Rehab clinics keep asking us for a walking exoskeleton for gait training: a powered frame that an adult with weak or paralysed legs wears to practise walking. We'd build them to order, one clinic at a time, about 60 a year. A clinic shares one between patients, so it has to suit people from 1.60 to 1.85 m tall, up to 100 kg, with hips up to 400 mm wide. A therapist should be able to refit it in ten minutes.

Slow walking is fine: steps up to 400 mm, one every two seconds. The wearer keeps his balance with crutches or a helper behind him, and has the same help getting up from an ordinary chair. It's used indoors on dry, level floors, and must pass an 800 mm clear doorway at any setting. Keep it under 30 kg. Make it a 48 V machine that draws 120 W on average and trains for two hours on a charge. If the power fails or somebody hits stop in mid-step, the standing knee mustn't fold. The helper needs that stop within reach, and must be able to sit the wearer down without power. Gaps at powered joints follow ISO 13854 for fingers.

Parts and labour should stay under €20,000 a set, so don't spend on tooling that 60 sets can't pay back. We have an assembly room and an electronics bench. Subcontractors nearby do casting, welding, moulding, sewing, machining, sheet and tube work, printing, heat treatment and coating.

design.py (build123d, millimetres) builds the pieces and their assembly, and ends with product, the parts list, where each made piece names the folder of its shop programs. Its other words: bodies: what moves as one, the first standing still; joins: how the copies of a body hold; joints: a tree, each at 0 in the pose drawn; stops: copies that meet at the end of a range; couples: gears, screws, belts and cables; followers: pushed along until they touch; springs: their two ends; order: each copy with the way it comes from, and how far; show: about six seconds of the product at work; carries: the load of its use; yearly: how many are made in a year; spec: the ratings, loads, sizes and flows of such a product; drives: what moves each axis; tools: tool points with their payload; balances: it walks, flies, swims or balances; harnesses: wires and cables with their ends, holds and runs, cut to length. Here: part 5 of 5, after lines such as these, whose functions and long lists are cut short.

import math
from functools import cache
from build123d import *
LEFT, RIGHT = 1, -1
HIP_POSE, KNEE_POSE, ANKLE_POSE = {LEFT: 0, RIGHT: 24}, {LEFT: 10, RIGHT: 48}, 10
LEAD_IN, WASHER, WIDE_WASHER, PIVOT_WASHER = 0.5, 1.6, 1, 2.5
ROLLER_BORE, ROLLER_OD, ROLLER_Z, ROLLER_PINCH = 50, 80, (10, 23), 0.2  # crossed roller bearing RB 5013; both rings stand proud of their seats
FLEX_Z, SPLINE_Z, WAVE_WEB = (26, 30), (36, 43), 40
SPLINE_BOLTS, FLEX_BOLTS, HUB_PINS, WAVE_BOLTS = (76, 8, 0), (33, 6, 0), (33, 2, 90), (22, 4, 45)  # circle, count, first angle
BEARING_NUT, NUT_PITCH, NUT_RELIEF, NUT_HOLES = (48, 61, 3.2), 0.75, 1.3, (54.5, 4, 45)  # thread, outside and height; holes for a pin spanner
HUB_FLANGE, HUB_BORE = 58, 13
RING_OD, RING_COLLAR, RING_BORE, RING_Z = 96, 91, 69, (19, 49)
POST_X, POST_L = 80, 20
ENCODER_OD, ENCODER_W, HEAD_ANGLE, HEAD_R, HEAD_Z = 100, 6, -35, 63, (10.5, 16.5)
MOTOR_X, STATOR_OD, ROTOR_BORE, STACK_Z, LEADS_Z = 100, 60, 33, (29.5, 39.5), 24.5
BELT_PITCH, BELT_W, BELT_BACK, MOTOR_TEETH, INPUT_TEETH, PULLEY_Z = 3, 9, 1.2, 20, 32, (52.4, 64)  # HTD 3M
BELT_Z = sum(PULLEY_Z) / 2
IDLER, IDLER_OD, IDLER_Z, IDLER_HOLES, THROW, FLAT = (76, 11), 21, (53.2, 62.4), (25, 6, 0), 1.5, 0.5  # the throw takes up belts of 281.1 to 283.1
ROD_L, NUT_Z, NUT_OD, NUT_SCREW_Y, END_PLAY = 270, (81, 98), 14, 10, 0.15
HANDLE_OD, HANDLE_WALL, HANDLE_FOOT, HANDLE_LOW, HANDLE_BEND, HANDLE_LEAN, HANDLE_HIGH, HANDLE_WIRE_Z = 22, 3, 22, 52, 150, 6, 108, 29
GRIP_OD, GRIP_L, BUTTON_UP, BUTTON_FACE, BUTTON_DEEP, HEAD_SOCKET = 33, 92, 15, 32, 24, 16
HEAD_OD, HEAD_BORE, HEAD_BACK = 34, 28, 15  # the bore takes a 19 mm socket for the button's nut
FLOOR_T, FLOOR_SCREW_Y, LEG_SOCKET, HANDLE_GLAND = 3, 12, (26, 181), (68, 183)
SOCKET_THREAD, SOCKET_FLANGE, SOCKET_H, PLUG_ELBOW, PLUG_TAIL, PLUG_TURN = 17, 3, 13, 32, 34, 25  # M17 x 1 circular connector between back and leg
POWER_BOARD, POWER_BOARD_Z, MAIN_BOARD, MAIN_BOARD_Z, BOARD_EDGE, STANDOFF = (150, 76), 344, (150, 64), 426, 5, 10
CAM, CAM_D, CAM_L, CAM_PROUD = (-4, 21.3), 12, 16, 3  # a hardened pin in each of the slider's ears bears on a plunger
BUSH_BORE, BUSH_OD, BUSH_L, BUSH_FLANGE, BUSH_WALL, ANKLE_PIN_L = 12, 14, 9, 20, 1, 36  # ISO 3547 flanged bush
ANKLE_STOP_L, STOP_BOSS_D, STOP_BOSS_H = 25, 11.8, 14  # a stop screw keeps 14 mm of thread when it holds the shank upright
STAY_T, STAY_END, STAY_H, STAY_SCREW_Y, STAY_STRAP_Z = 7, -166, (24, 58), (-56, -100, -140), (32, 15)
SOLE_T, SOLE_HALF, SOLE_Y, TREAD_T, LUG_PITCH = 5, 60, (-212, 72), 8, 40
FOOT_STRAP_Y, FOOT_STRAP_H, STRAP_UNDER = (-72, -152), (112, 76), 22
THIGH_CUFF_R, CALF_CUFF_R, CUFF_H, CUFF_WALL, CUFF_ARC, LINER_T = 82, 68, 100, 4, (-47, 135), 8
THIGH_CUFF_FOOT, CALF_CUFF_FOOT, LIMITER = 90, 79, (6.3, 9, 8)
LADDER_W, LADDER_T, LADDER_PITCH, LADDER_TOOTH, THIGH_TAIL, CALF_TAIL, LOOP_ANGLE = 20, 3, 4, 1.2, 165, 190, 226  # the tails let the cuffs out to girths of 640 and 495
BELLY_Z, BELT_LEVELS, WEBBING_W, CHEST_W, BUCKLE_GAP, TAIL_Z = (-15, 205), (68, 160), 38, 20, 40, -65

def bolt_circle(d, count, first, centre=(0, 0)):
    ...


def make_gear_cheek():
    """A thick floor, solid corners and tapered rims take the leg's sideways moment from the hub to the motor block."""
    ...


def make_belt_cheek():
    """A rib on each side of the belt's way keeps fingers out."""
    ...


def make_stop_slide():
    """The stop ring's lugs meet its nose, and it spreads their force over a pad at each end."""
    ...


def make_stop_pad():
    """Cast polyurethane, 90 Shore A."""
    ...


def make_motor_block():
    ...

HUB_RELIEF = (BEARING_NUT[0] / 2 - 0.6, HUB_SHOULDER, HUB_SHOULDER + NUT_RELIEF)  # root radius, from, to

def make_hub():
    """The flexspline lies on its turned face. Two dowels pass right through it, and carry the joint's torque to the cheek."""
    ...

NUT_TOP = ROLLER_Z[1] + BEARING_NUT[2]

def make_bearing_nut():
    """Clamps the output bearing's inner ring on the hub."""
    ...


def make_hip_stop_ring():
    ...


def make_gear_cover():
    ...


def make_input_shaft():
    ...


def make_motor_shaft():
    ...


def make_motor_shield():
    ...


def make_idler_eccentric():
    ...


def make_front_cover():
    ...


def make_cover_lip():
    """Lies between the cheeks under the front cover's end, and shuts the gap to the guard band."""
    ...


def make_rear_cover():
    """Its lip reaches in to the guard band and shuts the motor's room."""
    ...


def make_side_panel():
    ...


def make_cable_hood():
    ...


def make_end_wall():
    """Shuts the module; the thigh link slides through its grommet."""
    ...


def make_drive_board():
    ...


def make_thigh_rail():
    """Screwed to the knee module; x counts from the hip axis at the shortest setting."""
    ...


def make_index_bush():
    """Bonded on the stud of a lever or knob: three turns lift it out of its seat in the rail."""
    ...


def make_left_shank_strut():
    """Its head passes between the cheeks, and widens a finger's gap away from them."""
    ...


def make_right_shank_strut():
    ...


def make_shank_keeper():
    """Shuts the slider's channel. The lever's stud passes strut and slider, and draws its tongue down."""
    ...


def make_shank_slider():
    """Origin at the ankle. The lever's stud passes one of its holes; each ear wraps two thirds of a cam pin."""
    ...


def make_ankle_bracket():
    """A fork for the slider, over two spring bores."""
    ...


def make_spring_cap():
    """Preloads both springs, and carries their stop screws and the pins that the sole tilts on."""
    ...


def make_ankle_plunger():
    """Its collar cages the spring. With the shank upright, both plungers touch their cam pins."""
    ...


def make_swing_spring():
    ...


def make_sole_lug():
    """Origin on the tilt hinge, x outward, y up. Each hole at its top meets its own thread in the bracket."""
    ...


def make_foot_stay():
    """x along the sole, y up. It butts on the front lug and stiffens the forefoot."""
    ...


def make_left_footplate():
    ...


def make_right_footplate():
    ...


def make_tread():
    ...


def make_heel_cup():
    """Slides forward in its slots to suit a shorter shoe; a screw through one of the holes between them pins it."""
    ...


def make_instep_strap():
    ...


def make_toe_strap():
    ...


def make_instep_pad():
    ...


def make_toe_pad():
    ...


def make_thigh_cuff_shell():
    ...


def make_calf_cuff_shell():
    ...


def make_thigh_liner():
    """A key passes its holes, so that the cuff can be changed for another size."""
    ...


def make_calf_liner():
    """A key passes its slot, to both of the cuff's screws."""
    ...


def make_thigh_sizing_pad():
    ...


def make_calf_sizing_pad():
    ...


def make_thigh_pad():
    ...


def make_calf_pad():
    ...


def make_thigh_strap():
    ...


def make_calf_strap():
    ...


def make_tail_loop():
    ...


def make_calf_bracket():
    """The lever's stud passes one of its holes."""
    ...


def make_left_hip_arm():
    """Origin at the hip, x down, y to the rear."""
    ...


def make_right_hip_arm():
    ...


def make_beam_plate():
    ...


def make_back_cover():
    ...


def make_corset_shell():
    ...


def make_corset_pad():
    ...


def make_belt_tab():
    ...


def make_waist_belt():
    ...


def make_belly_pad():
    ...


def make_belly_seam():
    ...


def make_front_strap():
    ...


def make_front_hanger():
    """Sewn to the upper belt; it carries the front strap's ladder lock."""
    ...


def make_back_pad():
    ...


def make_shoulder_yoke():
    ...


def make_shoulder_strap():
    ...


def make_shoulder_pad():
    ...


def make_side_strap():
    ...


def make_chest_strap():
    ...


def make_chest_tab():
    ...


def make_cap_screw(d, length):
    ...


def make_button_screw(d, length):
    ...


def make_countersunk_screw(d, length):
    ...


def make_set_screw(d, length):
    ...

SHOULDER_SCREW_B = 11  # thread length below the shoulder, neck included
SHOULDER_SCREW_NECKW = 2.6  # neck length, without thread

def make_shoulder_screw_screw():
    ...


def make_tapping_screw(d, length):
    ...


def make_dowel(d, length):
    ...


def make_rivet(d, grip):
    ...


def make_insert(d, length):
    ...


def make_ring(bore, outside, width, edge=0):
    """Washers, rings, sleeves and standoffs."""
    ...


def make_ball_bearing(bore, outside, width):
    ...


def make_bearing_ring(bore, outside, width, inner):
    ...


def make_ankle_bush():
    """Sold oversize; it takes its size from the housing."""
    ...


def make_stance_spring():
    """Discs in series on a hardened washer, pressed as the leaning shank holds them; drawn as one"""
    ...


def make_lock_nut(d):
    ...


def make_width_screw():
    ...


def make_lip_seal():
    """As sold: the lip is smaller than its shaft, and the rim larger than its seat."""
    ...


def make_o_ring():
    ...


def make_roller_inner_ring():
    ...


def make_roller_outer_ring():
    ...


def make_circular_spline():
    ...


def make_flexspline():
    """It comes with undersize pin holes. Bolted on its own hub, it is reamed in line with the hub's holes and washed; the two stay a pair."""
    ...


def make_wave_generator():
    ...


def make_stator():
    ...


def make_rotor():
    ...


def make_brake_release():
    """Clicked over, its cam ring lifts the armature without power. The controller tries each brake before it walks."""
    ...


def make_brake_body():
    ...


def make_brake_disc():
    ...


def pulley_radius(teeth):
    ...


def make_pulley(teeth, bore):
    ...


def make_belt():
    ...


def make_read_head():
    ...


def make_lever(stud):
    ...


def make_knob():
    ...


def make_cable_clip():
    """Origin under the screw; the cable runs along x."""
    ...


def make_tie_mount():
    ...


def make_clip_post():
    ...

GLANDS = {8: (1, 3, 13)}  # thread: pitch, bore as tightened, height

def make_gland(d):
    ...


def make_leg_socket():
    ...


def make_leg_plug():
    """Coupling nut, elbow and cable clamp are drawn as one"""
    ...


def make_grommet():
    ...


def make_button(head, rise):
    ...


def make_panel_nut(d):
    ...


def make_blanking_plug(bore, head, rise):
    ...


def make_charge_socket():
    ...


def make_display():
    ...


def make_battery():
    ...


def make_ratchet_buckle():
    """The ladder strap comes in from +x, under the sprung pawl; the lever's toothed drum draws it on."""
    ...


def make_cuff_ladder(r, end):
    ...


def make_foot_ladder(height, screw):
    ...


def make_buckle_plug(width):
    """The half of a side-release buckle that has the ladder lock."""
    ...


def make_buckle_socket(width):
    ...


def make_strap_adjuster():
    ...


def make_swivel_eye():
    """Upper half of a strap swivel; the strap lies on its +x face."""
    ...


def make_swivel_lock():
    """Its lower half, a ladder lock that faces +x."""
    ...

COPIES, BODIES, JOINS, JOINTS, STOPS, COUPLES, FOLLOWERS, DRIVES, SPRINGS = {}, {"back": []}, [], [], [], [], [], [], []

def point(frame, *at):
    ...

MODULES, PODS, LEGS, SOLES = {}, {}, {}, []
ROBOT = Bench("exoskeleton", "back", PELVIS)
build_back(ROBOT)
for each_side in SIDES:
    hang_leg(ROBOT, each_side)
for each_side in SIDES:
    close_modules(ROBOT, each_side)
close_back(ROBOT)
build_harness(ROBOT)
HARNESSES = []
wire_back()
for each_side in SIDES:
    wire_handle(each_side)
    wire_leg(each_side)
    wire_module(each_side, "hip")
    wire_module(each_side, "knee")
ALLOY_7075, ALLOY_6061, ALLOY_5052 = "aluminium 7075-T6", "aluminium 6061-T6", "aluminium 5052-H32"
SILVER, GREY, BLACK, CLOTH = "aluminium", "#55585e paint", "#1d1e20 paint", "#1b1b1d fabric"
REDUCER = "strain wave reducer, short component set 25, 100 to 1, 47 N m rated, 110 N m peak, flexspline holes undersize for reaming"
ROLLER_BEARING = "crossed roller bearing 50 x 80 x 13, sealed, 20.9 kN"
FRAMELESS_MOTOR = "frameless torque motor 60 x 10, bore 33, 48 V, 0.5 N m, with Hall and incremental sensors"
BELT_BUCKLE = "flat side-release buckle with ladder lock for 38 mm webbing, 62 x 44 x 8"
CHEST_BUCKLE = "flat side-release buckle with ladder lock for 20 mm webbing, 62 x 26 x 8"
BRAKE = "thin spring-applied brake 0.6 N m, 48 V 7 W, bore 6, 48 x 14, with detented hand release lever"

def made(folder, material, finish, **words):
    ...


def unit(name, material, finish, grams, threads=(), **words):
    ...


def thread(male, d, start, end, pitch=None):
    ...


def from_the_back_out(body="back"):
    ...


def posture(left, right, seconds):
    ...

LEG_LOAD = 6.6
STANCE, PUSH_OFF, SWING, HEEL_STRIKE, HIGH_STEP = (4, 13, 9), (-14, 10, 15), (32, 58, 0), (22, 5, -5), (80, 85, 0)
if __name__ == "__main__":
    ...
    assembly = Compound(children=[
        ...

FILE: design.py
        *[place * make_gear_cheek() for place in COPIES["Gear cheek"]],  # Gear cheek
        *[place * make_stop_slide() for place in COPIES["Stop slide"]],  # Stop slide
        *[place * make_stop_pad() for place in COPIES["Stop pad"]],  # Stop pad
        *[place * make_hub() for place in COPIES["Hub"]],  # Hub
        *[place * make_bearing_nut() for place in COPIES["Bearing nut"]],  # Bearing nut
        *[place * make_gear_cover() for place in COPIES["Gear cover"]],  # Gear cover
        *[place * make_input_shaft() for place in COPIES["Input shaft"]],  # Input shaft
        *[place * make_motor_block() for place in COPIES["Motor block"]],  # Motor block
        *[place * make_motor_shield() for place in COPIES["Motor shield"]],  # Motor shield
        *[place * make_motor_shaft() for place in COPIES["Motor shaft"]],  # Motor shaft
        *[place * make_idler_eccentric() for place in COPIES["Idler eccentric"]],  # Idler eccentric
        *[place * make_drive_board() for place in COPIES["Drive board"]],  # Drive board
        *[place * make_end_wall() for place in COPIES["End wall"]],  # End wall
        *[place * make_belt_cheek() for place in COPIES["Belt cheek"]],  # Belt cheek
        *[place * make_side_panel() for place in COPIES["Side panel"]],  # Side panel
        *[place * make_thigh_rail() for place in COPIES["Thigh rail"]],  # Thigh rail
        *[place * make_index_bush() for place in COPIES["Index bush"]],  # Index bush
        *[place * make_hip_stop_ring() for place in COPIES["Hip stop ring"]],  # Hip stop ring
        *[place * make_cable_hood() for place in COPIES["Cable hood"]],  # Cable hood
        *[place * make_thigh_cuff_shell() for place in COPIES["Thigh cuff shell"]],  # Thigh cuff shell
        *[place * make_thigh_strap() for place in COPIES["Thigh strap"]],  # Thigh strap
        *[place * make_thigh_pad() for place in COPIES["Thigh pad"]],  # Thigh pad
        *[place * make_tail_loop() for place in COPIES["Tail loop"]],  # Tail loop
        *[place * make_thigh_liner() for place in COPIES["Thigh liner"]],  # Thigh liner
        *[place * make_thigh_sizing_pad() for place in COPIES["Thigh sizing pad"]],  # Thigh sizing pad
        *[place * make_left_hip_arm() for place in COPIES["Left hip arm"]],  # Left hip arm
        *[place * make_left_shank_strut() for place in COPIES["Left shank strut"]],  # Left shank strut
        *[place * make_right_shank_strut() for place in COPIES["Right shank strut"]],  # Right shank strut
        *[place * make_shank_slider() for place in COPIES["Shank slider"]],  # Shank slider
        *[place * make_shank_keeper() for place in COPIES["Shank keeper"]],  # Shank keeper
        *[place * make_ankle_bracket() for place in COPIES["Ankle bracket"]],  # Ankle bracket
        *[place * make_spring_cap() for place in COPIES["Spring cap"]],  # Spring cap
        *[place * make_ankle_plunger() for place in COPIES["Ankle plunger"]],  # Ankle plunger

        *[place * make_swing_spring() for place in COPIES["Swing spring"]],  # Swing spring
        *[place * make_sole_lug() for place in COPIES["Sole lug"]],  # Sole lug
        *[place * make_foot_stay() for place in COPIES["Foot stay"]],  # Foot stay
        *[place * make_left_footplate() for place in COPIES["Left footplate"]],  # Left footplate
        *[place * make_heel_cup() for place in COPIES["Heel cup"]],  # Heel cup
        *[place * make_tread() for place in COPIES["Tread"]],  # Tread
        *[place * make_instep_strap() for place in COPIES["Instep strap"]],  # Instep strap
        *[place * make_instep_pad() for place in COPIES["Instep pad"]],  # Instep pad
        *[place * make_toe_strap() for place in COPIES["Toe strap"]],  # Toe strap
        *[place * make_toe_pad() for place in COPIES["Toe pad"]],  # Toe pad
        *[place * make_calf_cuff_shell() for place in COPIES["Calf cuff shell"]],  # Calf cuff shell
        *[place * make_calf_strap() for place in COPIES["Calf strap"]],  # Calf strap
        *[place * make_calf_pad() for place in COPIES["Calf pad"]],  # Calf pad
        *[place * make_calf_liner() for place in COPIES["Calf liner"]],  # Calf liner
        *[place * make_calf_sizing_pad() for place in COPIES["Calf sizing pad"]],  # Calf sizing pad
        *[place * make_calf_bracket() for place in COPIES["Calf bracket"]],  # Calf bracket
        *[place * make_right_hip_arm() for place in COPIES["Right hip arm"]],  # Right hip arm
        *[place * make_right_footplate() for place in COPIES["Right footplate"]],  # Right footplate
        *[place * make_front_cover() for place in COPIES["Front cover"]],  # Front cover
        *[place * make_cover_lip() for place in COPIES["Cover lip"]],  # Cover lip
        *[place * make_rear_cover() for place in COPIES["Rear cover"]],  # Rear cover
        *[place * make_beam_plate() for place in COPIES["Beam plate"]],  # Beam plate
        *[place * make_back_cover() for place in COPIES["Back cover"]],  # Back cover
        *[place * make_corset_shell() for place in COPIES["Corset shell"]],  # Corset shell
        *[place * make_corset_pad() for place in COPIES["Corset pad"]],  # Corset pad
        *[place * make_belt_tab() for place in COPIES["Belt tab"]],  # Belt tab
        *[place * make_waist_belt() for place in COPIES["Waist belt"]],  # Waist belt
        *[place * make_belly_pad() for place in COPIES["Belly pad"]],  # Belly pad
        *[place * make_belly_seam() for place in COPIES["Belly seam"]],  # Belly seam
        *[place * make_front_hanger() for place in COPIES["Front hanger"]],  # Front hanger
        *[place * make_front_strap() for place in COPIES["Front strap"]],  # Front strap
        *[place * make_back_pad() for place in COPIES["Back pad"]],  # Back pad
        *[place * make_shoulder_yoke() for place in COPIES["Shoulder yoke"]],  # Shoulder yoke
        *[place * make_shoulder_strap() for place in COPIES["Shoulder strap"]],  # Shoulder strap
        *[place * make_shoulder_pad() for place in COPIES["Shoulder pad"]],  # Shoulder pad
        *[place * make_side_strap() for place in COPIES["Side strap"]],  # Side strap
        *[place * make_chest_strap() for place in COPIES["Chest strap"]],  # Chest strap
        *[place * make_chest_tab() for place in COPIES["Chest tab"]],  # Chest tab
        *[place * make_gland(8) for place in COPIES["Small gland"]],  # Small gland
        *[place * make_ring(5, 6.2, 3.2) for place in COPIES["Cable bush"]],  # Cable bush
        *[place * make_ring(HANDLE_OD - 0.8, GRIP_OD, GRIP_L, 1.5) for place in COPIES["Foam grip"]],  # Foam grip
        *[place * make_button(18, 5.5) for place in COPIES["Push button"]],  # Push button
        *[place * make_panel_nut(16) for place in COPIES["Button nut"]],  # Button nut
        *[place * make_blanking_plug(HEAD_BORE, HEAD_OD, 5) for place in COPIES["Blanking plug"]],  # Blanking plug
        *[place * make_button(26, 12) for place in COPIES["Stop button"]],  # Stop button
        *[place * make_leg_socket() for place in COPIES["Leg socket"]],  # Leg socket
        *[place * make_leg_plug() for place in COPIES["Leg plug"]],  # Leg plug
        *[place * make_battery() for place in COPIES["Battery"]],  # Battery
        *[place * make_tie_mount() for place in COPIES["Tie mount"]],  # Tie mount
        *[place * make_display() for place in COPIES["Display"]],  # Display
        *[place * make_button(18, 5.5) for place in COPIES["Power button"]],  # Power button
        *[place * make_charge_socket() for place in COPIES["Charge socket"]],  # Charge socket
        *[place * make_panel_nut(8) for place in COPIES["Socket nut"]],  # Socket nut
        *[place * make_ring(RING_OD + 0.05, ENCODER_OD, ENCODER_W) for place in COPIES["Joint encoder ring"]],  # Joint encoder ring
        *[place * make_roller_outer_ring() for place in COPIES["Roller bearing outer ring"]],  # Roller bearing outer ring
        *[place * make_roller_inner_ring() for place in COPIES["Roller bearing inner ring"]],  # Roller bearing inner ring
        *[place * make_grommet() for place in COPIES["Grommet"]],  # Grommet
        *[place * make_blanking_plug(HUB_BORE, 16.5, 1) for place in COPIES["Hub plug"]],  # Hub plug
        *[place * make_flexspline() for place in COPIES["Flexspline"]],  # Flexspline
        *[place * make_circular_spline() for place in COPIES["Circular spline"]],  # Circular spline
        *[place * make_lip_seal() for place in COPIES["Lip seal"]],  # Lip seal
        *[place * make_wave_generator() for place in COPIES["Wave generator"]],  # Wave generator
        *[place * make_cap_screw(3, 20) for place in COPIES["Sealing screw"]],  # Sealing screw
        *[place * make_pulley(INPUT_TEETH, 10) for place in COPIES["Input pulley"]],  # Input pulley
        *[place * make_read_head() for place in COPIES["Encoder read head"]],  # Encoder read head
        *[place * make_rotor() for place in COPIES["Motor rotor"]],  # Motor rotor
        *[place * make_ring(ROTOR_BORE, 41, 3) for place in COPIES["Motor encoder ring"]],  # Motor encoder ring
        *[place * make_stator() for place in COPIES["Motor stator"]],  # Motor stator
        *[place * make_brake_body() for place in COPIES["Brake body"]],  # Brake body
        *[place * make_brake_disc() for place in COPIES["Brake disc"]],  # Brake disc
        *[place * make_brake_release() for place in COPIES["Brake release"]],  # Brake release
        *[place * make_pulley(MOTOR_TEETH, 8.02) for place in COPIES["Motor pulley"]],  # Motor pulley
        *[place * make_belt() for place in COPIES["Timing belt"]],  # Timing belt
        *[place * make_knob() for place in COPIES["Clamp knob"]],  # Clamp knob
        *[place * make_lever(20) for place in COPIES["Clamp lever"]],  # Clamp lever
        *[place * make_shoulder_screw_screw() for place in COPIES["Shoulder screw"]],  # Shoulder screw
        *[place * make_ring(*LIMITER) for place in COPIES["Compression limiter"]],  # Compression limiter
        *[place * make_ratchet_buckle() for place in COPIES["Ratchet buckle"]],  # Ratchet buckle
        *[place * make_cuff_ladder(THIGH_CUFF_R, THIGH_TAIL) for place in COPIES["Thigh ladder strap"]],  # Thigh ladder strap
        *[place * make_cuff_ladder(CALF_CUFF_R, CALF_TAIL) for place in COPIES["Calf ladder strap"]],  # Calf ladder strap
        *[place * make_foot_ladder(FOOT_STRAP_H[0], STAY_STRAP_Z[0]) for place in COPIES["Instep ladder strap"]],  # Instep ladder strap
        *[place * make_foot_ladder(FOOT_STRAP_H[1], STAY_STRAP_Z[1]) for place in COPIES["Toe ladder strap"]],  # Toe ladder strap
        *[place * make_ring(4.3, 12, WIDE_WASHER) for place in COPIES["Wide washer M4"]],  # Wide washer M4
        *[place * make_clip_post() for place in COPIES["Clip post"]],  # Clip post
        *[place * make_ankle_bush() for place in COPIES["Ankle bush"]],  # Ankle bush
        *[place * make_dowel(BUSH_BORE, ANKLE_PIN_L) for place in COPIES["Ankle pin"]],  # Ankle pin
        *[place * make_dowel(CAM_D, CAM_L) for place in COPIES["Cam pin"]],  # Cam pin
        *[place * make_stance_spring() for place in COPIES["Stance spring"]],  # Stance spring
        *[place * make_set_screw(8, ANKLE_STOP_L) for place in COPIES["Ankle stop screw"]],  # Ankle stop screw
        *[place * make_lever(50) for place in COPIES["Long clamp lever"]],  # Long clamp lever
        *[place * make_lever(25) for place in COPIES["Calf clamp lever"]],  # Calf clamp lever
        *[place * make_cable_clip() for place in COPIES["Cable clip"]],  # Cable clip
        *[place * make_buckle_socket(WEBBING_W) for place in COPIES["Belt buckle"]],  # Belt buckle
        *[place * make_buckle_plug(WEBBING_W) for place in COPIES["Belt buckle plug"]],  # Belt buckle plug
        *[place * make_strap_adjuster() for place in COPIES["Strap adjuster"]],  # Strap adjuster
        *[place * make_ring(5.3, 15, WIDE_WASHER) for place in COPIES["Wide washer M5"]],  # Wide washer M5
        *[place * make_swivel_eye() for place in COPIES["Swivel eye"]],  # Swivel eye
        *[place * make_swivel_lock() for place in COPIES["Swivel lock"]],  # Swivel lock
        *[place * make_buckle_socket(CHEST_W) for place in COPIES["Chest buckle"]],  # Chest buckle
        *[place * make_buckle_plug(CHEST_W) for place in COPIES["Chest buckle plug"]],  # Chest buckle plug
        *[place * make_bearing_ring(12, 21, 5, True) for place in COPIES["Bearing 6801 inner ring"]],  # Bearing 6801 inner ring
        *[place * make_bearing_ring(12, 21, 5, False) for place in COPIES["Bearing 6801 outer ring"]],  # Bearing 6801 outer ring
        *[place * make_bearing_ring(8, 16, 5, True) for place in COPIES["Bearing 688 inner ring"]],  # Bearing 688 inner ring
        *[place * make_bearing_ring(8, 16, 5, False) for place in COPIES["Bearing 688 outer ring"]],  # Bearing 688 outer ring
        *[place * make_dowel(4, 12) for place in COPIES["Dowel 4x12"]],  # Dowel 4x12
        *[place * make_dowel(5, 14) for place in COPIES["Dowel 5x14"]],  # Dowel 5x14
        *[place * make_dowel(5, 30) for place in COPIES["Dowel 5x30"]],  # Dowel 5x30
        *[place * make_dowel(5, 32) for place in COPIES["Dowel 5x32"]],  # Dowel 5x32
        *[place * make_dowel(6, 16) for place in COPIES["Dowel 6x16"]],  # Dowel 6x16
        *[place * make_ball_bearing(12, IDLER_OD, 5) for place in COPIES["Idler bearing"]],  # Idler bearing
        *[place * make_insert(5, 7) for place in COPIES["Insert M5"]],  # Insert M5
        *[place * make_lock_nut(4) for place in COPIES["Lock nut M4"]],  # Lock nut M4
        *[place * make_lock_nut(8) for place in COPIES["Lock nut M8"]],  # Lock nut M8
        *[place * make_rivet(4, 8) for place in COPIES["Long rivet"]],  # Long rivet
        *[place * make_o_ring() for place in COPIES["O-ring"]],  # O-ring
        *[place * make_rivet(4, 7) for place in COPIES["Rivet"]],  # Rivet
        *[place * make_rivet(4, 4) for place in COPIES["Short rivet"]],  # Short rivet
        *[place * make_rivet(4, 5) for place in COPIES["Corset rivet"]],  # Corset rivet
        *[place * make_ring(3, 4.2, STANDOFF) for place in COPIES["Standoff"]],  # Standoff
        *[place * make_ring(0, 4, 10) for place in COPIES["Stud"]],  # Stud
        *[place * make_ring(8.4, 16, WASHER) for place in COPIES["Thrust washer"]],  # Thrust washer
        *[place * make_ring(6.4, 12, WASHER) for place in COPIES["Washer M6"]],  # Washer M6
        *[place * make_ring(8.4, 16, WASHER) for place in COPIES["Washer M8"]],  # Washer M8
        *[place * make_ring(13, 24, PIVOT_WASHER) for place in COPIES["Washer M12"]],  # Washer M12
        *[place * make_width_screw() for place in COPIES["Width screw"]],  # Width screw
        *[place * make_button_screw(3, 10) for place in COPIES["Button screw M3x10"]],  # Button screw M3x10
        *[place * make_button_screw(3, 5) for place in COPIES["Button screw M3x5"]],  # Button screw M3x5
        *[place * make_button_screw(3, 6) for place in COPIES["Button screw M3x6"]],  # Button screw M3x6
        *[place * make_button_screw(3, 8) for place in COPIES["Button screw M3x8"]],  # Button screw M3x8
        *[place * make_button_screw(4, 10) for place in COPIES["Button screw M4x10"]],  # Button screw M4x10
        *[place * make_button_screw(4, 12) for place in COPIES["Button screw M4x12"]],  # Button screw M4x12
        *[place * make_button_screw(4, 16) for place in COPIES["Button screw M4x16"]],  # Button screw M4x16
        *[place * make_button_screw(4, 25) for place in COPIES["Button screw M4x25"]],  # Button screw M4x25
        *[place * make_button_screw(4, 30) for place in COPIES["Button screw M4x30"]],  # Button screw M4x30
        *[place * make_button_screw(4, 6) for place in COPIES["Button screw M4x6"]],  # Button screw M4x6
        *[place * make_button_screw(4, 8) for place in COPIES["Button screw M4x8"]],  # Button screw M4x8
        *[place * make_button_screw(5, 12) for place in COPIES["Button screw M5x12"]],  # Button screw M5x12
        *[place * make_button_screw(6, 16) for place in COPIES["Button screw M6x16"]],  # Button screw M6x16
        *[place * make_button_screw(6, 20) for place in COPIES["Button screw M6x20"]],  # Button screw M6x20
        *[place * make_button_screw(6, 25) for place in COPIES["Button screw M6x25"]],  # Button screw M6x25
        *[place * make_cap_screw(12, 60) for place in COPIES["Cap screw M12x60"]],  # Cap screw M12x60
        *[place * make_cap_screw(3, 12) for place in COPIES["Cap screw M3x12"]],  # Cap screw M3x12
        *[place * make_cap_screw(4, 8) for place in COPIES["Cap screw M4x8"]],  # Cap screw M4x8
        *[place * make_cap_screw(5, 14) for place in COPIES["Cap screw M5x14"]],  # Cap screw M5x14
        *[place * make_cap_screw(5, 16) for place in COPIES["Cap screw M5x16"]],  # Cap screw M5x16
        *[place * make_cap_screw(5, 25) for place in COPIES["Cap screw M5x25"]],  # Cap screw M5x25
        *[place * make_cap_screw(6, 20) for place in COPIES["Cap screw M6x20"]],  # Cap screw M6x20
        *[place * make_cap_screw(8, 60) for place in COPIES["Cap screw M8x60"]],  # Cap screw M8x60
        *[place * make_countersunk_screw(3, 12) for place in COPIES["Countersunk screw M3x12"]],  # Countersunk screw M3x12
        *[place * make_countersunk_screw(4, 12) for place in COPIES["Countersunk screw M4x12"]],  # Countersunk screw M4x12
        *[place * make_countersunk_screw(4, 20) for place in COPIES["Countersunk screw M4x20"]],  # Countersunk screw M4x20
        *[place * make_countersunk_screw(5, 16) for place in COPIES["Countersunk screw M5x16"]],  # Countersunk screw M5x16
        *[place * make_countersunk_screw(5, 25) for place in COPIES["Countersunk screw M5x25"]],  # Countersunk screw M5x25
        *[place * make_countersunk_screw(6, 16) for place in COPIES["Countersunk screw M6x16"]],  # Countersunk screw M6x16
        *[place * make_set_screw(3, 3) for place in COPIES["Set screw M3x3"]],  # Set screw M3x3
        *[place * make_set_screw(3, 4) for place in COPIES["Set screw M3x4"]],  # Set screw M3x4
        *[place * make_set_screw(4, 6) for place in COPIES["Set screw M4x6"]],  # Set screw M4x6
        *[place * make_tapping_screw(2.9, 19) for place in COPIES["Tapping screw 2.9x19"]],  # Tapping screw 2.9x19
        *[place * make_tapping_screw(2.9, 9.5) for place in COPIES["Tapping screw 2.9x9.5"]],  # Tapping screw 2.9x9.5
    ])

product = {
    "name": "Walking exoskeleton",
    "yearly": 60,
    "pieces": {
        "Spine plate": made("spine_plate", ALLOY_5052, GREY),
        "Spine rail": made("spine_rail", ALLOY_6061, GREY),
        "Sleeve": made("sleeve", ALLOY_6061, GREY),
        "Slide liner": made("slide_liner", "acetal (POM)", "black plastic"),
        "Lead nut": made("lead_nut", "phosphor bronze", "bronze"),
        "Scale saddle": made("scale_saddle", "PA12", "black plastic"),
        "Pod block": made("pod_block", ALLOY_6061, SILVER),
        "Slide tube": made("slide_tube", ALLOY_6061, SILVER),
        "Pod lid": made("pod_lid", ALLOY_5052, GREY),
        "Width pointer": made("width_pointer", ALLOY_5052, SILVER),
        "Left pod shell": made("left_pod_shell", "PA12", GREY),
        "Handle tube": made("handle_tube", ALLOY_6061, BLACK),
        "Handle head": made("handle_head", "PA12", GREY),
        "Width crank": made("width_crank", ALLOY_6061, GREY),
        "Crank grip": made("crank_grip", ALLOY_6061, "#1d1e20 anodised aluminium"),
        "Right pod shell": made("right_pod_shell", "PA12", GREY),
        "Floor plate": made("floor_plate", ALLOY_5052, GREY),
        "Battery pad": made("battery_pad", "foam", CLOTH),
        "Battery end pad": made("battery_end_pad", "foam", CLOTH),
        "Battery bridge": made("battery_bridge", ALLOY_5052, BLACK),
        "Power board": made("power_board", "FR4", "green"),
        "Main board": made("main_board", "FR4", "green"),
        "Control hood": made("control_hood", "PA12", GREY),
        "Left hip output ring": made("left_hip_output_ring", ALLOY_7075, SILVER),
        "Left knee output ring": made("left_knee_output_ring", ALLOY_7075, SILVER),
        "Right hip output ring": made("right_hip_output_ring", ALLOY_7075, SILVER),
        "Right knee output ring": made("right_knee_output_ring", ALLOY_7075, SILVER),
        "Knee stop ring": made("knee_stop_ring", "stainless steel 304", "stainless steel"),
        "Guard band": made("guard_band", "PA12", "#2b566b plastic"),
        "Gear cheek": made("gear_cheek", ALLOY_7075, SILVER),
        "Stop slide": made("stop_slide", ALLOY_7075, SILVER),
        "Stop pad": made("stop_pad", "TPU", "amber rubber"),
        "Hub": made("hub", ALLOY_7075, SILVER, threads=[thread(True, BEARING_NUT[0], (0, 0, HUB_RELIEF[2]), (0, 0, FLEX_Z[0]), NUT_PITCH)]),
        "Bearing nut": made("bearing_nut", "alloy steel 42CrMo4", "blackened steel", threads=[thread(False, BEARING_NUT[0], (0, 0, ROLLER_Z[1]), (0, 0, NUT_TOP), NUT_PITCH)]),
        "Gear cover": made("gear_cover", ALLOY_6061, SILVER),
        "Input shaft": made("input_shaft", "stainless steel 303", "stainless steel"),
        "Motor block": made("motor_block", ALLOY_6061, SILVER),
        "Motor shield": made("motor_shield", ALLOY_6061, SILVER),
        "Motor shaft": made("motor_shaft", "stainless steel 303", "stainless steel"),
        "Idler eccentric": made("idler_eccentric", "stainless steel 303", "stainless steel"),
        "Drive board": made("drive_board", "FR4", "green"),
        "End wall": made("end_wall", "PA12", "black plastic"),
        "Belt cheek": made("belt_cheek", ALLOY_7075, SILVER),
        "Side panel": made("side_panel", ALLOY_5052, GREY),
        "Thigh rail": made("thigh_rail", ALLOY_7075, SILVER),
        "Index bush": made("index_bush", "stainless steel 303", "stainless steel"),
        "Hip stop ring": made("hip_stop_ring", "stainless steel 304", "stainless steel"),
        "Cable hood": made("cable_hood", "PA12", GREY),
        "Thigh cuff shell": made("thigh_cuff_shell", "PA12", "black plastic"),
        "Thigh strap": made("thigh_strap", "fabric", CLOTH),
        "Thigh pad": made("thigh_pad", "foam", CLOTH),
        "Tail loop": made("tail_loop", "fabric", CLOTH),
        "Thigh liner": made("thigh_liner", "foam", CLOTH),
        "Thigh sizing pad": made("thigh_sizing_pad", "foam", CLOTH),
        "Left hip arm": made("left_hip_arm", ALLOY_7075, GREY),
        "Left shank strut": made("left_shank_strut", ALLOY_7075, SILVER),
        "Right shank strut": made("right_shank_strut", ALLOY_7075, SILVER),
        "Shank slider": made("shank_slider", ALLOY_7075, SILVER),
        "Shank keeper": made("shank_keeper", ALLOY_7075, SILVER),
        "Ankle bracket": made("ankle_bracket", ALLOY_7075, "#1d1e20 anodised aluminium"),
        "Spring cap": made("spring_cap", ALLOY_7075, BLACK),
        "Ankle plunger": made("ankle_plunger", "stainless steel 420", "stainless steel"),
        "Swing spring": made("swing_spring", "spring steel", "blackened steel"),
        "Sole lug": made("sole_lug", ALLOY_7075, BLACK),
        "Foot stay": made("foot_stay", ALLOY_7075, BLACK),
        "Left footplate": made("left_footplate", ALLOY_7075, BLACK),
        "Heel cup": made("heel_cup", "PA12", "black plastic"),
        "Tread": made("tread", "rubber NR", "black rubber"),
        "Instep strap": made("instep_strap", "fabric", CLOTH),
        "Instep pad": made("instep_pad", "foam", CLOTH),
        "Toe strap": made("toe_strap", "fabric", CLOTH),
        "Toe pad": made("toe_pad", "foam", CLOTH),
        "Calf cuff shell": made("calf_cuff_shell", "PA12", "black plastic"),
        "Calf strap": made("calf_strap", "fabric", CLOTH),
        "Calf pad": made("calf_pad", "foam", CLOTH),
        "Calf liner": made("calf_liner", "foam", CLOTH),
        "Calf sizing pad": made("calf_sizing_pad", "foam", CLOTH),
        "Calf bracket": made("calf_bracket", ALLOY_6061, SILVER),
        "Right hip arm": made("right_hip_arm", ALLOY_7075, GREY),
        "Right footplate": made("right_footplate", ALLOY_7075, BLACK),
        "Front cover": made("front_cover", ALLOY_5052, GREY),
        "Cover lip": made("cover_lip", ALLOY_5052, SILVER),
        "Rear cover": made("rear_cover", ALLOY_5052, GREY),
        "Beam plate": made("beam_plate", ALLOY_5052, "#55585e anodised aluminium"),
        "Back cover": made("back_cover", "PA12", GREY),
        "Corset shell": made("corset_shell", "ABS", "black plastic"),
        "Corset pad": made("corset_pad", "foam", CLOTH),
        "Belt tab": made("belt_tab", "fabric", CLOTH),
        "Waist belt": made("waist_belt", "fabric", CLOTH),
        "Belly pad": made("belly_pad", "foam", CLOTH),
        "Belly seam": made("belly_seam", "fabric", CLOTH),
        "Front hanger": made("front_hanger", "fabric", CLOTH),
        "Front strap": made("front_strap", "fabric", CLOTH),
        "Back pad": made("back_pad", "foam", CLOTH),
        "Shoulder yoke": made("shoulder_yoke", "PA12", "black plastic"),
        "Shoulder strap": made("shoulder_strap", "fabric", CLOTH),
        "Shoulder pad": made("shoulder_pad", "foam", CLOTH),
        "Side strap": made("side_strap", "fabric", CLOTH),
        "Chest strap": made("chest_strap", "fabric", CLOTH),
        "Chest tab": made("chest_tab", "fabric", CLOTH),
        "Small gland": unit("cable gland M8 x 1, polyamide, for 2 to 4 mm", "PA6", "black plastic", 1.2, [thread(True, 8, (0, 0, 0), (0, 0, -6), GLANDS[8][0])]),
        "Cable bush": unit("soft cable bush, bore 5, for a 6 mm hole", "TPU", "black rubber", 0.1),
        "Foam grip": unit("foam handle grip 22 x 33 x 92", "foam", "black rubber", 9),
        "Push button": unit("panel push button M16, momentary, 1 NO, 24 V 1 A", "PA6", "black plastic", 9, [thread(True, 16, (0, 0, 0), (0, 0, -10), 1)]),
        "Button nut": unit("thin hexagon bush nut M16 x 1, 3 high", "brass", "nickel", 2.7, [thread(False, 16, (0, 0, 0), (0, 0, 3), 1)]),
        "Blanking plug": unit("domed push-in blanking plug for a 28 mm hole", "TPE", "#55585e plastic", 3),
        "Stop button": unit("emergency stop button M16, 26 mm head, latching, 2 NC gold contacts, 24 V 1 A", "PA6", "red plastic", 14, [thread(True, 16, (0, 0, 0), (0, 0, -10), 1)]),
        "Leg socket": unit("M17 panel socket, 6 female contacts, keyed, 160 V 14 A, with leads", "PA6-GF30 and brass", "black plastic", 10,
                           [thread(True, SOCKET_THREAD, (0, 0, z0), (0, 0, z1), 1) for z0, z1 in ((0, -FLOOR_T - 2), (SOCKET_FLANGE, SOCKET_H))]),
        "Leg plug": unit("M17 right-angle cable plug, 6 pins, keyed, 160 V 14 A, with coupling nut and cable clamp", "PA6-GF30 and brass", "black plastic", 24,
                         [thread(False, SOCKET_THREAD, (0, 0, SOCKET_FLANGE + 2), (0, 0, SOCKET_H), 1)]),
        "Battery": unit("lithium-ion battery pack 13S2P 18650, 48 V 6 Ah, 40 A, with protection board and thermistor", "cells in shrink sleeve", "#1f62b8 plastic", 1330),
        "Tie mount": unit("self-adhesive cable tie base 18 x 18", "ABS", "black plastic", 0.6),
        "Display": unit("3.2 inch serial touch display with bezel, 3.3 V 0.4 W", "glass and ABS", "#10161c plastic", 48),
        "Power button": unit("latching push switch M16, 60 V 2 A", "stainless steel", "stainless steel", 14, [thread(True, 16, (0, 0, 0), (0, 0, -10), 1)]),
        "Charge socket": unit("DC panel socket 5.5 x 2.1, M8, 60 V 3 A", "nickel-plated brass", "nickel", 4, [thread(True, 8, (0, 0, 0), (0, 0, -8), 1)]),
        "Socket nut": unit("thin hexagon bush nut M8 x 1, 3 high", "brass", "nickel", 1.3, [thread(False, 8, (0, 0, 0), (0, 0, 3), 1)]),
        "Joint encoder ring": unit("absolute magnetic encoder ring 96 x 100 x 6", "steel with bonded ferrite", "dark grey", 22),
        "Roller bearing outer ring": unit(ROLLER_BEARING, "bearing steel", "ground steel", 150),
        "Roller bearing inner ring": unit(ROLLER_BEARING, "bearing steel", "ground steel", 120),
        "Grommet": unit("slit rubber grommet for a 16 mm hole, bore 8, 1.5 mm panel", "rubber EPDM", "black rubber", 0.9),
        "Hub plug": unit("ribbed push-in blanking plug for a 13 mm hole", "TPE", "#55585e plastic", 0.5),
        "Flexspline": unit(REDUCER, "alloy steel", "bright steel", 45),
        "Circular spline": unit(REDUCER, "alloy steel", "bright steel", 115),
        "Lip seal": unit("rotary shaft lip seal 12 x 18 x 3, NBR", "rubber NBR", "black rubber", 0.8),
        "Wave generator": unit(REDUCER, "bearing steel", "bright steel", 80, [thread(False, 3, (x, y, WAVE_WEB), (x, y, SPLINE_Z[0])) for x, y in bolt_circle(*WAVE_BOLTS)]),
        "Sealing screw": unit("self-sealing socket cap screw M3 x 20, with an O-ring under the head", "alloy steel", "blackened steel", 1.3, [thread(True, 3, (0, 0, 0), (0, 0, -20))]),
        "Input pulley": unit("timing pulley HTD 3M, 32 teeth, 9 mm belt, bore 10, hubless", "aluminium 6061", "aluminium", 19, [thread(False, 3, (5, 0, BELT_Z), (pulley_radius(INPUT_TEETH), 0, BELT_Z))]),
        "Encoder read head": unit("absolute magnetic encoder read head, 18 bit, SSI, 3.3 V, with leads", "potted aluminium", "black", 5),
        "Motor rotor": unit(FRAMELESS_MOTOR, "steel with neodymium magnets", "nickel", 54),
        "Motor encoder ring": unit("incremental encoder pole ring 33 x 41 x 3, 64 poles", "bonded ferrite", "dark grey", 6),
        "Motor stator": unit(FRAMELESS_MOTOR, "laminated steel and copper", "copper", 140),
        "Brake body": unit(BRAKE, "mild steel", "zinc steel", 110),
        "Brake disc": unit(BRAKE, "steel with linings", "black", 10),
        "Brake release": unit(BRAKE, "mild steel", "blackened steel", 14),
        "Motor pulley": unit("timing pulley HTD 3M, 20 teeth, 9 mm belt, bore 8, hubless", "aluminium 6061", "aluminium", 7, [thread(False, 3, (4, 0, BELT_Z), (pulley_radius(MOTOR_TEETH), 0, BELT_Z))]),
        "Timing belt": unit("timing belt round-tooth 3 mm, 9 wide, endless, 282 long, 94 teeth", "rubber", "black rubber", 5.4, flexible=True),
        "Clamp knob": unit("knurled thumb screw M6 x 16, aluminium head 24 with a 5 mm hexagon socket", "aluminium and steel", "aluminium", 17, [thread(True, 6, (0, 0, 0), (0, 0, -16))]),
        "Clamp lever": unit("adjustable clamping lever M6 x 20, lever 63 mm, polyamide with steel stud", "PA6-GF30 and steel", "black plastic", 24, [thread(True, 6, (0, 0, 0), (0, 0, -20))]),
        "Shoulder screw": unit("shoulder screw 8 x 10, M6, ISO 7379, 12.9", "alloy steel 12.9", "blackened steel", 11.1, [thread(True, 6, (0, 0, -SHOULDER_SCREW_NECKW), (0, 0, -SHOULDER_SCREW_B))]),
        "Compression limiter": unit("compression limiter for M6, 9 x 8", "aluminium 6061", "aluminium", 0.7),
        "Ratchet buckle": unit("ratchet buckle with lever and sprung pawl, for 20 mm ladder strap", "PA6 and steel", "#2c2d30 plastic", 16),
        "Thigh ladder strap": unit("toothed ladder strap 20 x 3, pitch 4, 260 long", "TPU", "black plastic", 16),
        "Calf ladder strap": unit("toothed ladder strap 20 x 3, pitch 4, 215 long", "TPU", "black plastic", 14),
        "Instep ladder strap": unit("toothed ladder strap 20 x 3, pitch 4, 215 long", "TPU", "black plastic", 14),
        "Toe ladder strap": unit("toothed ladder strap 20 x 3, pitch 4, 195 long", "TPU", "black plastic", 13),
        "Wide washer M4": unit("large washer ISO 7093 M4", "stainless steel", "blackened steel", 0.8),
        "Clip post": unit("hexagon standoff M4 x 20, male and female", "brass", "nickel", 7, [thread(True, 4, (0, 0, 0), (0, 0, -8)), thread(False, 4, (0, 0, POST_L), (0, 0, POST_L - 9))]),
        "Ankle bush": unit("dry flanged bush ISO 3547, steel with PTFE lining, 12 x 14 x 9, 13.4 kN", "mild steel strip with sintered bronze and PTFE lining", "tin-plated steel", 3.9),
        "Ankle pin": unit("hardened dowel pin 12 m6 x 36, steel, ISO 8734", "hardened steel, 60 HRC", "ground steel", 32),
        "Cam pin": unit("cylindrical bearing roller 12 x 16, DIN 5402", "hardened steel, 60 HRC", "ground steel", 14),
        "Stance spring": unit("stack of 21 disc springs EN 16983 28 x 12.2 x 1.5 in series with seat washer, 48.3 free, 3080 N at 11.8 mm", "spring steel", "blackened steel", 124),
        "Ankle stop screw": unit("flat-point set screw M8 x 25, 45H, with nylon locking patch", "alloy steel", "blackened steel", 7.4, [thread(True, 8, (0, 0, 0), (0, 0, -ANKLE_STOP_L))]),
        "Long clamp lever": unit("adjustable clamping lever M6 x 50, lever 63 mm, polyamide with steel stud", "PA6-GF30 and steel", "black plastic", 30, [thread(True, 6, (0, 0, 0), (0, 0, -50))]),
        "Calf clamp lever": unit("adjustable clamping lever M6 x 25, lever 63 mm, polyamide with steel stud", "PA6-GF30 and steel", "black plastic", 25, [thread(True, 6, (0, 0, 0), (0, 0, -25))]),
        "Cable clip": unit("nylon P-clip 6.5 mm for M4", "PA6", "black plastic", 0.5),
        "Belt buckle": unit(BELT_BUCKLE, "POM", "black plastic", 7),
        "Belt buckle plug": unit(BELT_BUCKLE, "POM", "black plastic", 5),
        "Strap adjuster": unit("ladder lock for 25 mm webbing, acetal", "POM", "black plastic", 4),
        "Wide washer M5": unit("large washer ISO 7093 M5", "stainless steel", "blackened steel", 1.2),
        "Swivel eye": unit("strap swivel with ladder lock, 38 mm, acetal", "POM", "black plastic", 4),
        "Swivel lock": unit("strap swivel with ladder lock, 38 mm, acetal", "POM", "black plastic", 5),

        "Chest buckle": unit(CHEST_BUCKLE, "POM", "black plastic", 3.5),
        "Chest buckle plug": unit(CHEST_BUCKLE, "POM", "black plastic", 2.5),
        "Bearing 6801 inner ring": {"bought": "BEARING 6801"},
        "Bearing 6801 outer ring": {"bought": "BEARING 6801"},
        "Bearing 688 inner ring": {"bought": "BEARING 688"},
        "Bearing 688 outer ring": {"bought": "BEARING 688"},
        "Dowel 4x12": {"bought": "ISO2338 4x12"},
        "Dowel 5x14": {"bought": "ISO2338 5x14"},
        "Dowel 5x30": {"bought": "ISO2338 5x30"},
        "Dowel 5x32": {"bought": "ISO2338 5x32"},
        "Dowel 6x16": {"bought": "ISO2338 6x16"},
        "Idler bearing": {"bought": "BEARING 6801"},
        "Insert M5": {"bought": "INSERT M5x7"},
        "Lock nut M4": {"bought": "ISO10511 M4"},
        "Lock nut M8": {"bought": "ISO7040 M8"},
        "Long rivet": {"bought": "RIVET 4x8"},
        "O-ring": {"bought": "ORING 83.4x1"},
        "Rivet": {"bought": "RIVET 4x7"},
        "Short rivet": {"bought": "RIVET 4x4"},
        "Corset rivet": {"bought": "RIVET 4x5"},
        "Standoff": {"bought": "STANDOFF M3x10"},
        "Stud": {"bought": "STUD M4x10"},
        "Thrust washer": {"bought": "NYLON M8"},
        "Washer M6": {"bought": "ISO7089 M6"},
        "Washer M8": {"bought": "ISO7089 M8"},
        "Washer M12": {"bought": "ISO7089 M12"},
        "Width screw": {"bought": f"ROD M8x{ROD_L}"},
        "Button screw M3x10": {"bought": "ISO7380 M3x10", "finish": "stainless steel"},
        "Button screw M3x5": {"bought": "ISO7380 M3x5", "finish": "stainless steel"},
        "Button screw M3x6": {"bought": "ISO7380 M3x6", "finish": "stainless steel"},
        "Button screw M3x8": {"bought": "ISO7380 M3x8", "finish": "stainless steel"},
        "Button screw M4x10": {"bought": "ISO7380 M4x10", "finish": "stainless steel"},
        "Button screw M4x12": {"bought": "ISO7380 M4x12", "finish": "stainless steel"},
        "Button screw M4x16": {"bought": "ISO7380 M4x16", "finish": "stainless steel"},
        "Button screw M4x25": {"bought": "ISO7380 M4x25", "finish": "stainless steel"},
        "Button screw M4x30": {"bought": "ISO7380 M4x30", "finish": "stainless steel"},
        "Button screw M4x6": {"bought": "ISO7380 M4x6", "finish": "stainless steel"},
        "Button screw M4x8": {"bought": "ISO7380 M4x8", "finish": "stainless steel"},
        "Button screw M5x12": {"bought": "ISO7380 M5x12", "finish": "stainless steel"},
        "Button screw M6x16": {"bought": "ISO7380 M6x16", "finish": "stainless steel"},
        "Button screw M6x20": {"bought": "ISO7380 M6x20", "finish": "stainless steel"},
        "Button screw M6x25": {"bought": "ISO7380 M6x25", "finish": "stainless steel"},
        "Cap screw M12x60": {"bought": "ISO4762 M12x60"},
        "Cap screw M3x12": {"bought": "ISO4762 M3x12"},
        "Cap screw M4x8": {"bought": "ISO4762 M4x8"},
        "Cap screw M5x14": {"bought": "ISO4762 M5x14"},
        "Cap screw M5x16": {"bought": "ISO4762 M5x16"},
        "Cap screw M5x25": {"bought": "ISO4762 M5x25"},
        "Cap screw M6x20": {"bought": "ISO4762 M6x20"},
        "Cap screw M8x60": {"bought": "ISO4762 M8x60"},
        "Countersunk screw M3x12": {"bought": "ISO10642 M3x12", "finish": "stainless steel"},
        "Countersunk screw M4x12": {"bought": "ISO10642 M4x12"},
        "Countersunk screw M4x20": {"bought": "ISO10642 M4x20"},
        "Countersunk screw M5x16": {"bought": "ISO10642 M5x16", "finish": "stainless steel"},
        "Countersunk screw M5x25": {"bought": "ISO10642 M5x25", "finish": "stainless steel"},
        "Countersunk screw M6x16": {"bought": "ISO10642 M6x16"},
        "Set screw M3x3": {"bought": "ISO4026 M3x3", "finish": "stainless steel"},
        "Set screw M3x4": {"bought": "ISO4026 M3x4"},
        "Set screw M4x6": {"bought": "ISO4026 M4x6"},
        "Tapping screw 2.9x19": {"bought": "TAPPING 2.9x19"},
        "Tapping screw 2.9x9.5": {"bought": "TAPPING 2.9x9.5"},
    },
    "bodies": BODIES,
    "joins": JOINS,
    "joints": from_the_back_out(),
    "stops": STOPS,
    "couples": COUPLES,
    "followers": FOLLOWERS,
    "springs": SPRINGS,
    "drives": DRIVES,
    "tools": [{"on": plate, "at": point(sole, 0, 0, SOLE_T / 2), "payload_kg": LEG_LOAD} for plate, sole in SOLES],
    "balances": True,  # it walks, but the wearer's crutches or a helper keep it upright
    "carries": [{"on": [ROBOT["Left footplate"]], "newtons": 1000}],  # a 100 kg wearer on the standing foot
    "harnesses": HARNESSES,
    "order": ROBOT.steps,
    "show": [posture(PUSH_OFF, HEEL_STRIKE, 0.7), posture(SWING, STANCE, 0.8), posture(HEEL_STRIKE, PUSH_OFF, 0.7), posture(STANCE, SWING, 0.8),
             posture(STANCE, HIGH_STEP, 0.9), posture(STANCE, STANCE, 1), posture(HIGH_STEP, STANCE, 1), posture(STANCE, (HIP_POSE[RIGHT], KNEE_POSE[RIGHT], ANKLE_POSE), 1)],
    "spec": {"grams": 27500, "volts": 48, "watts": 120, "run_hours": 2},
}
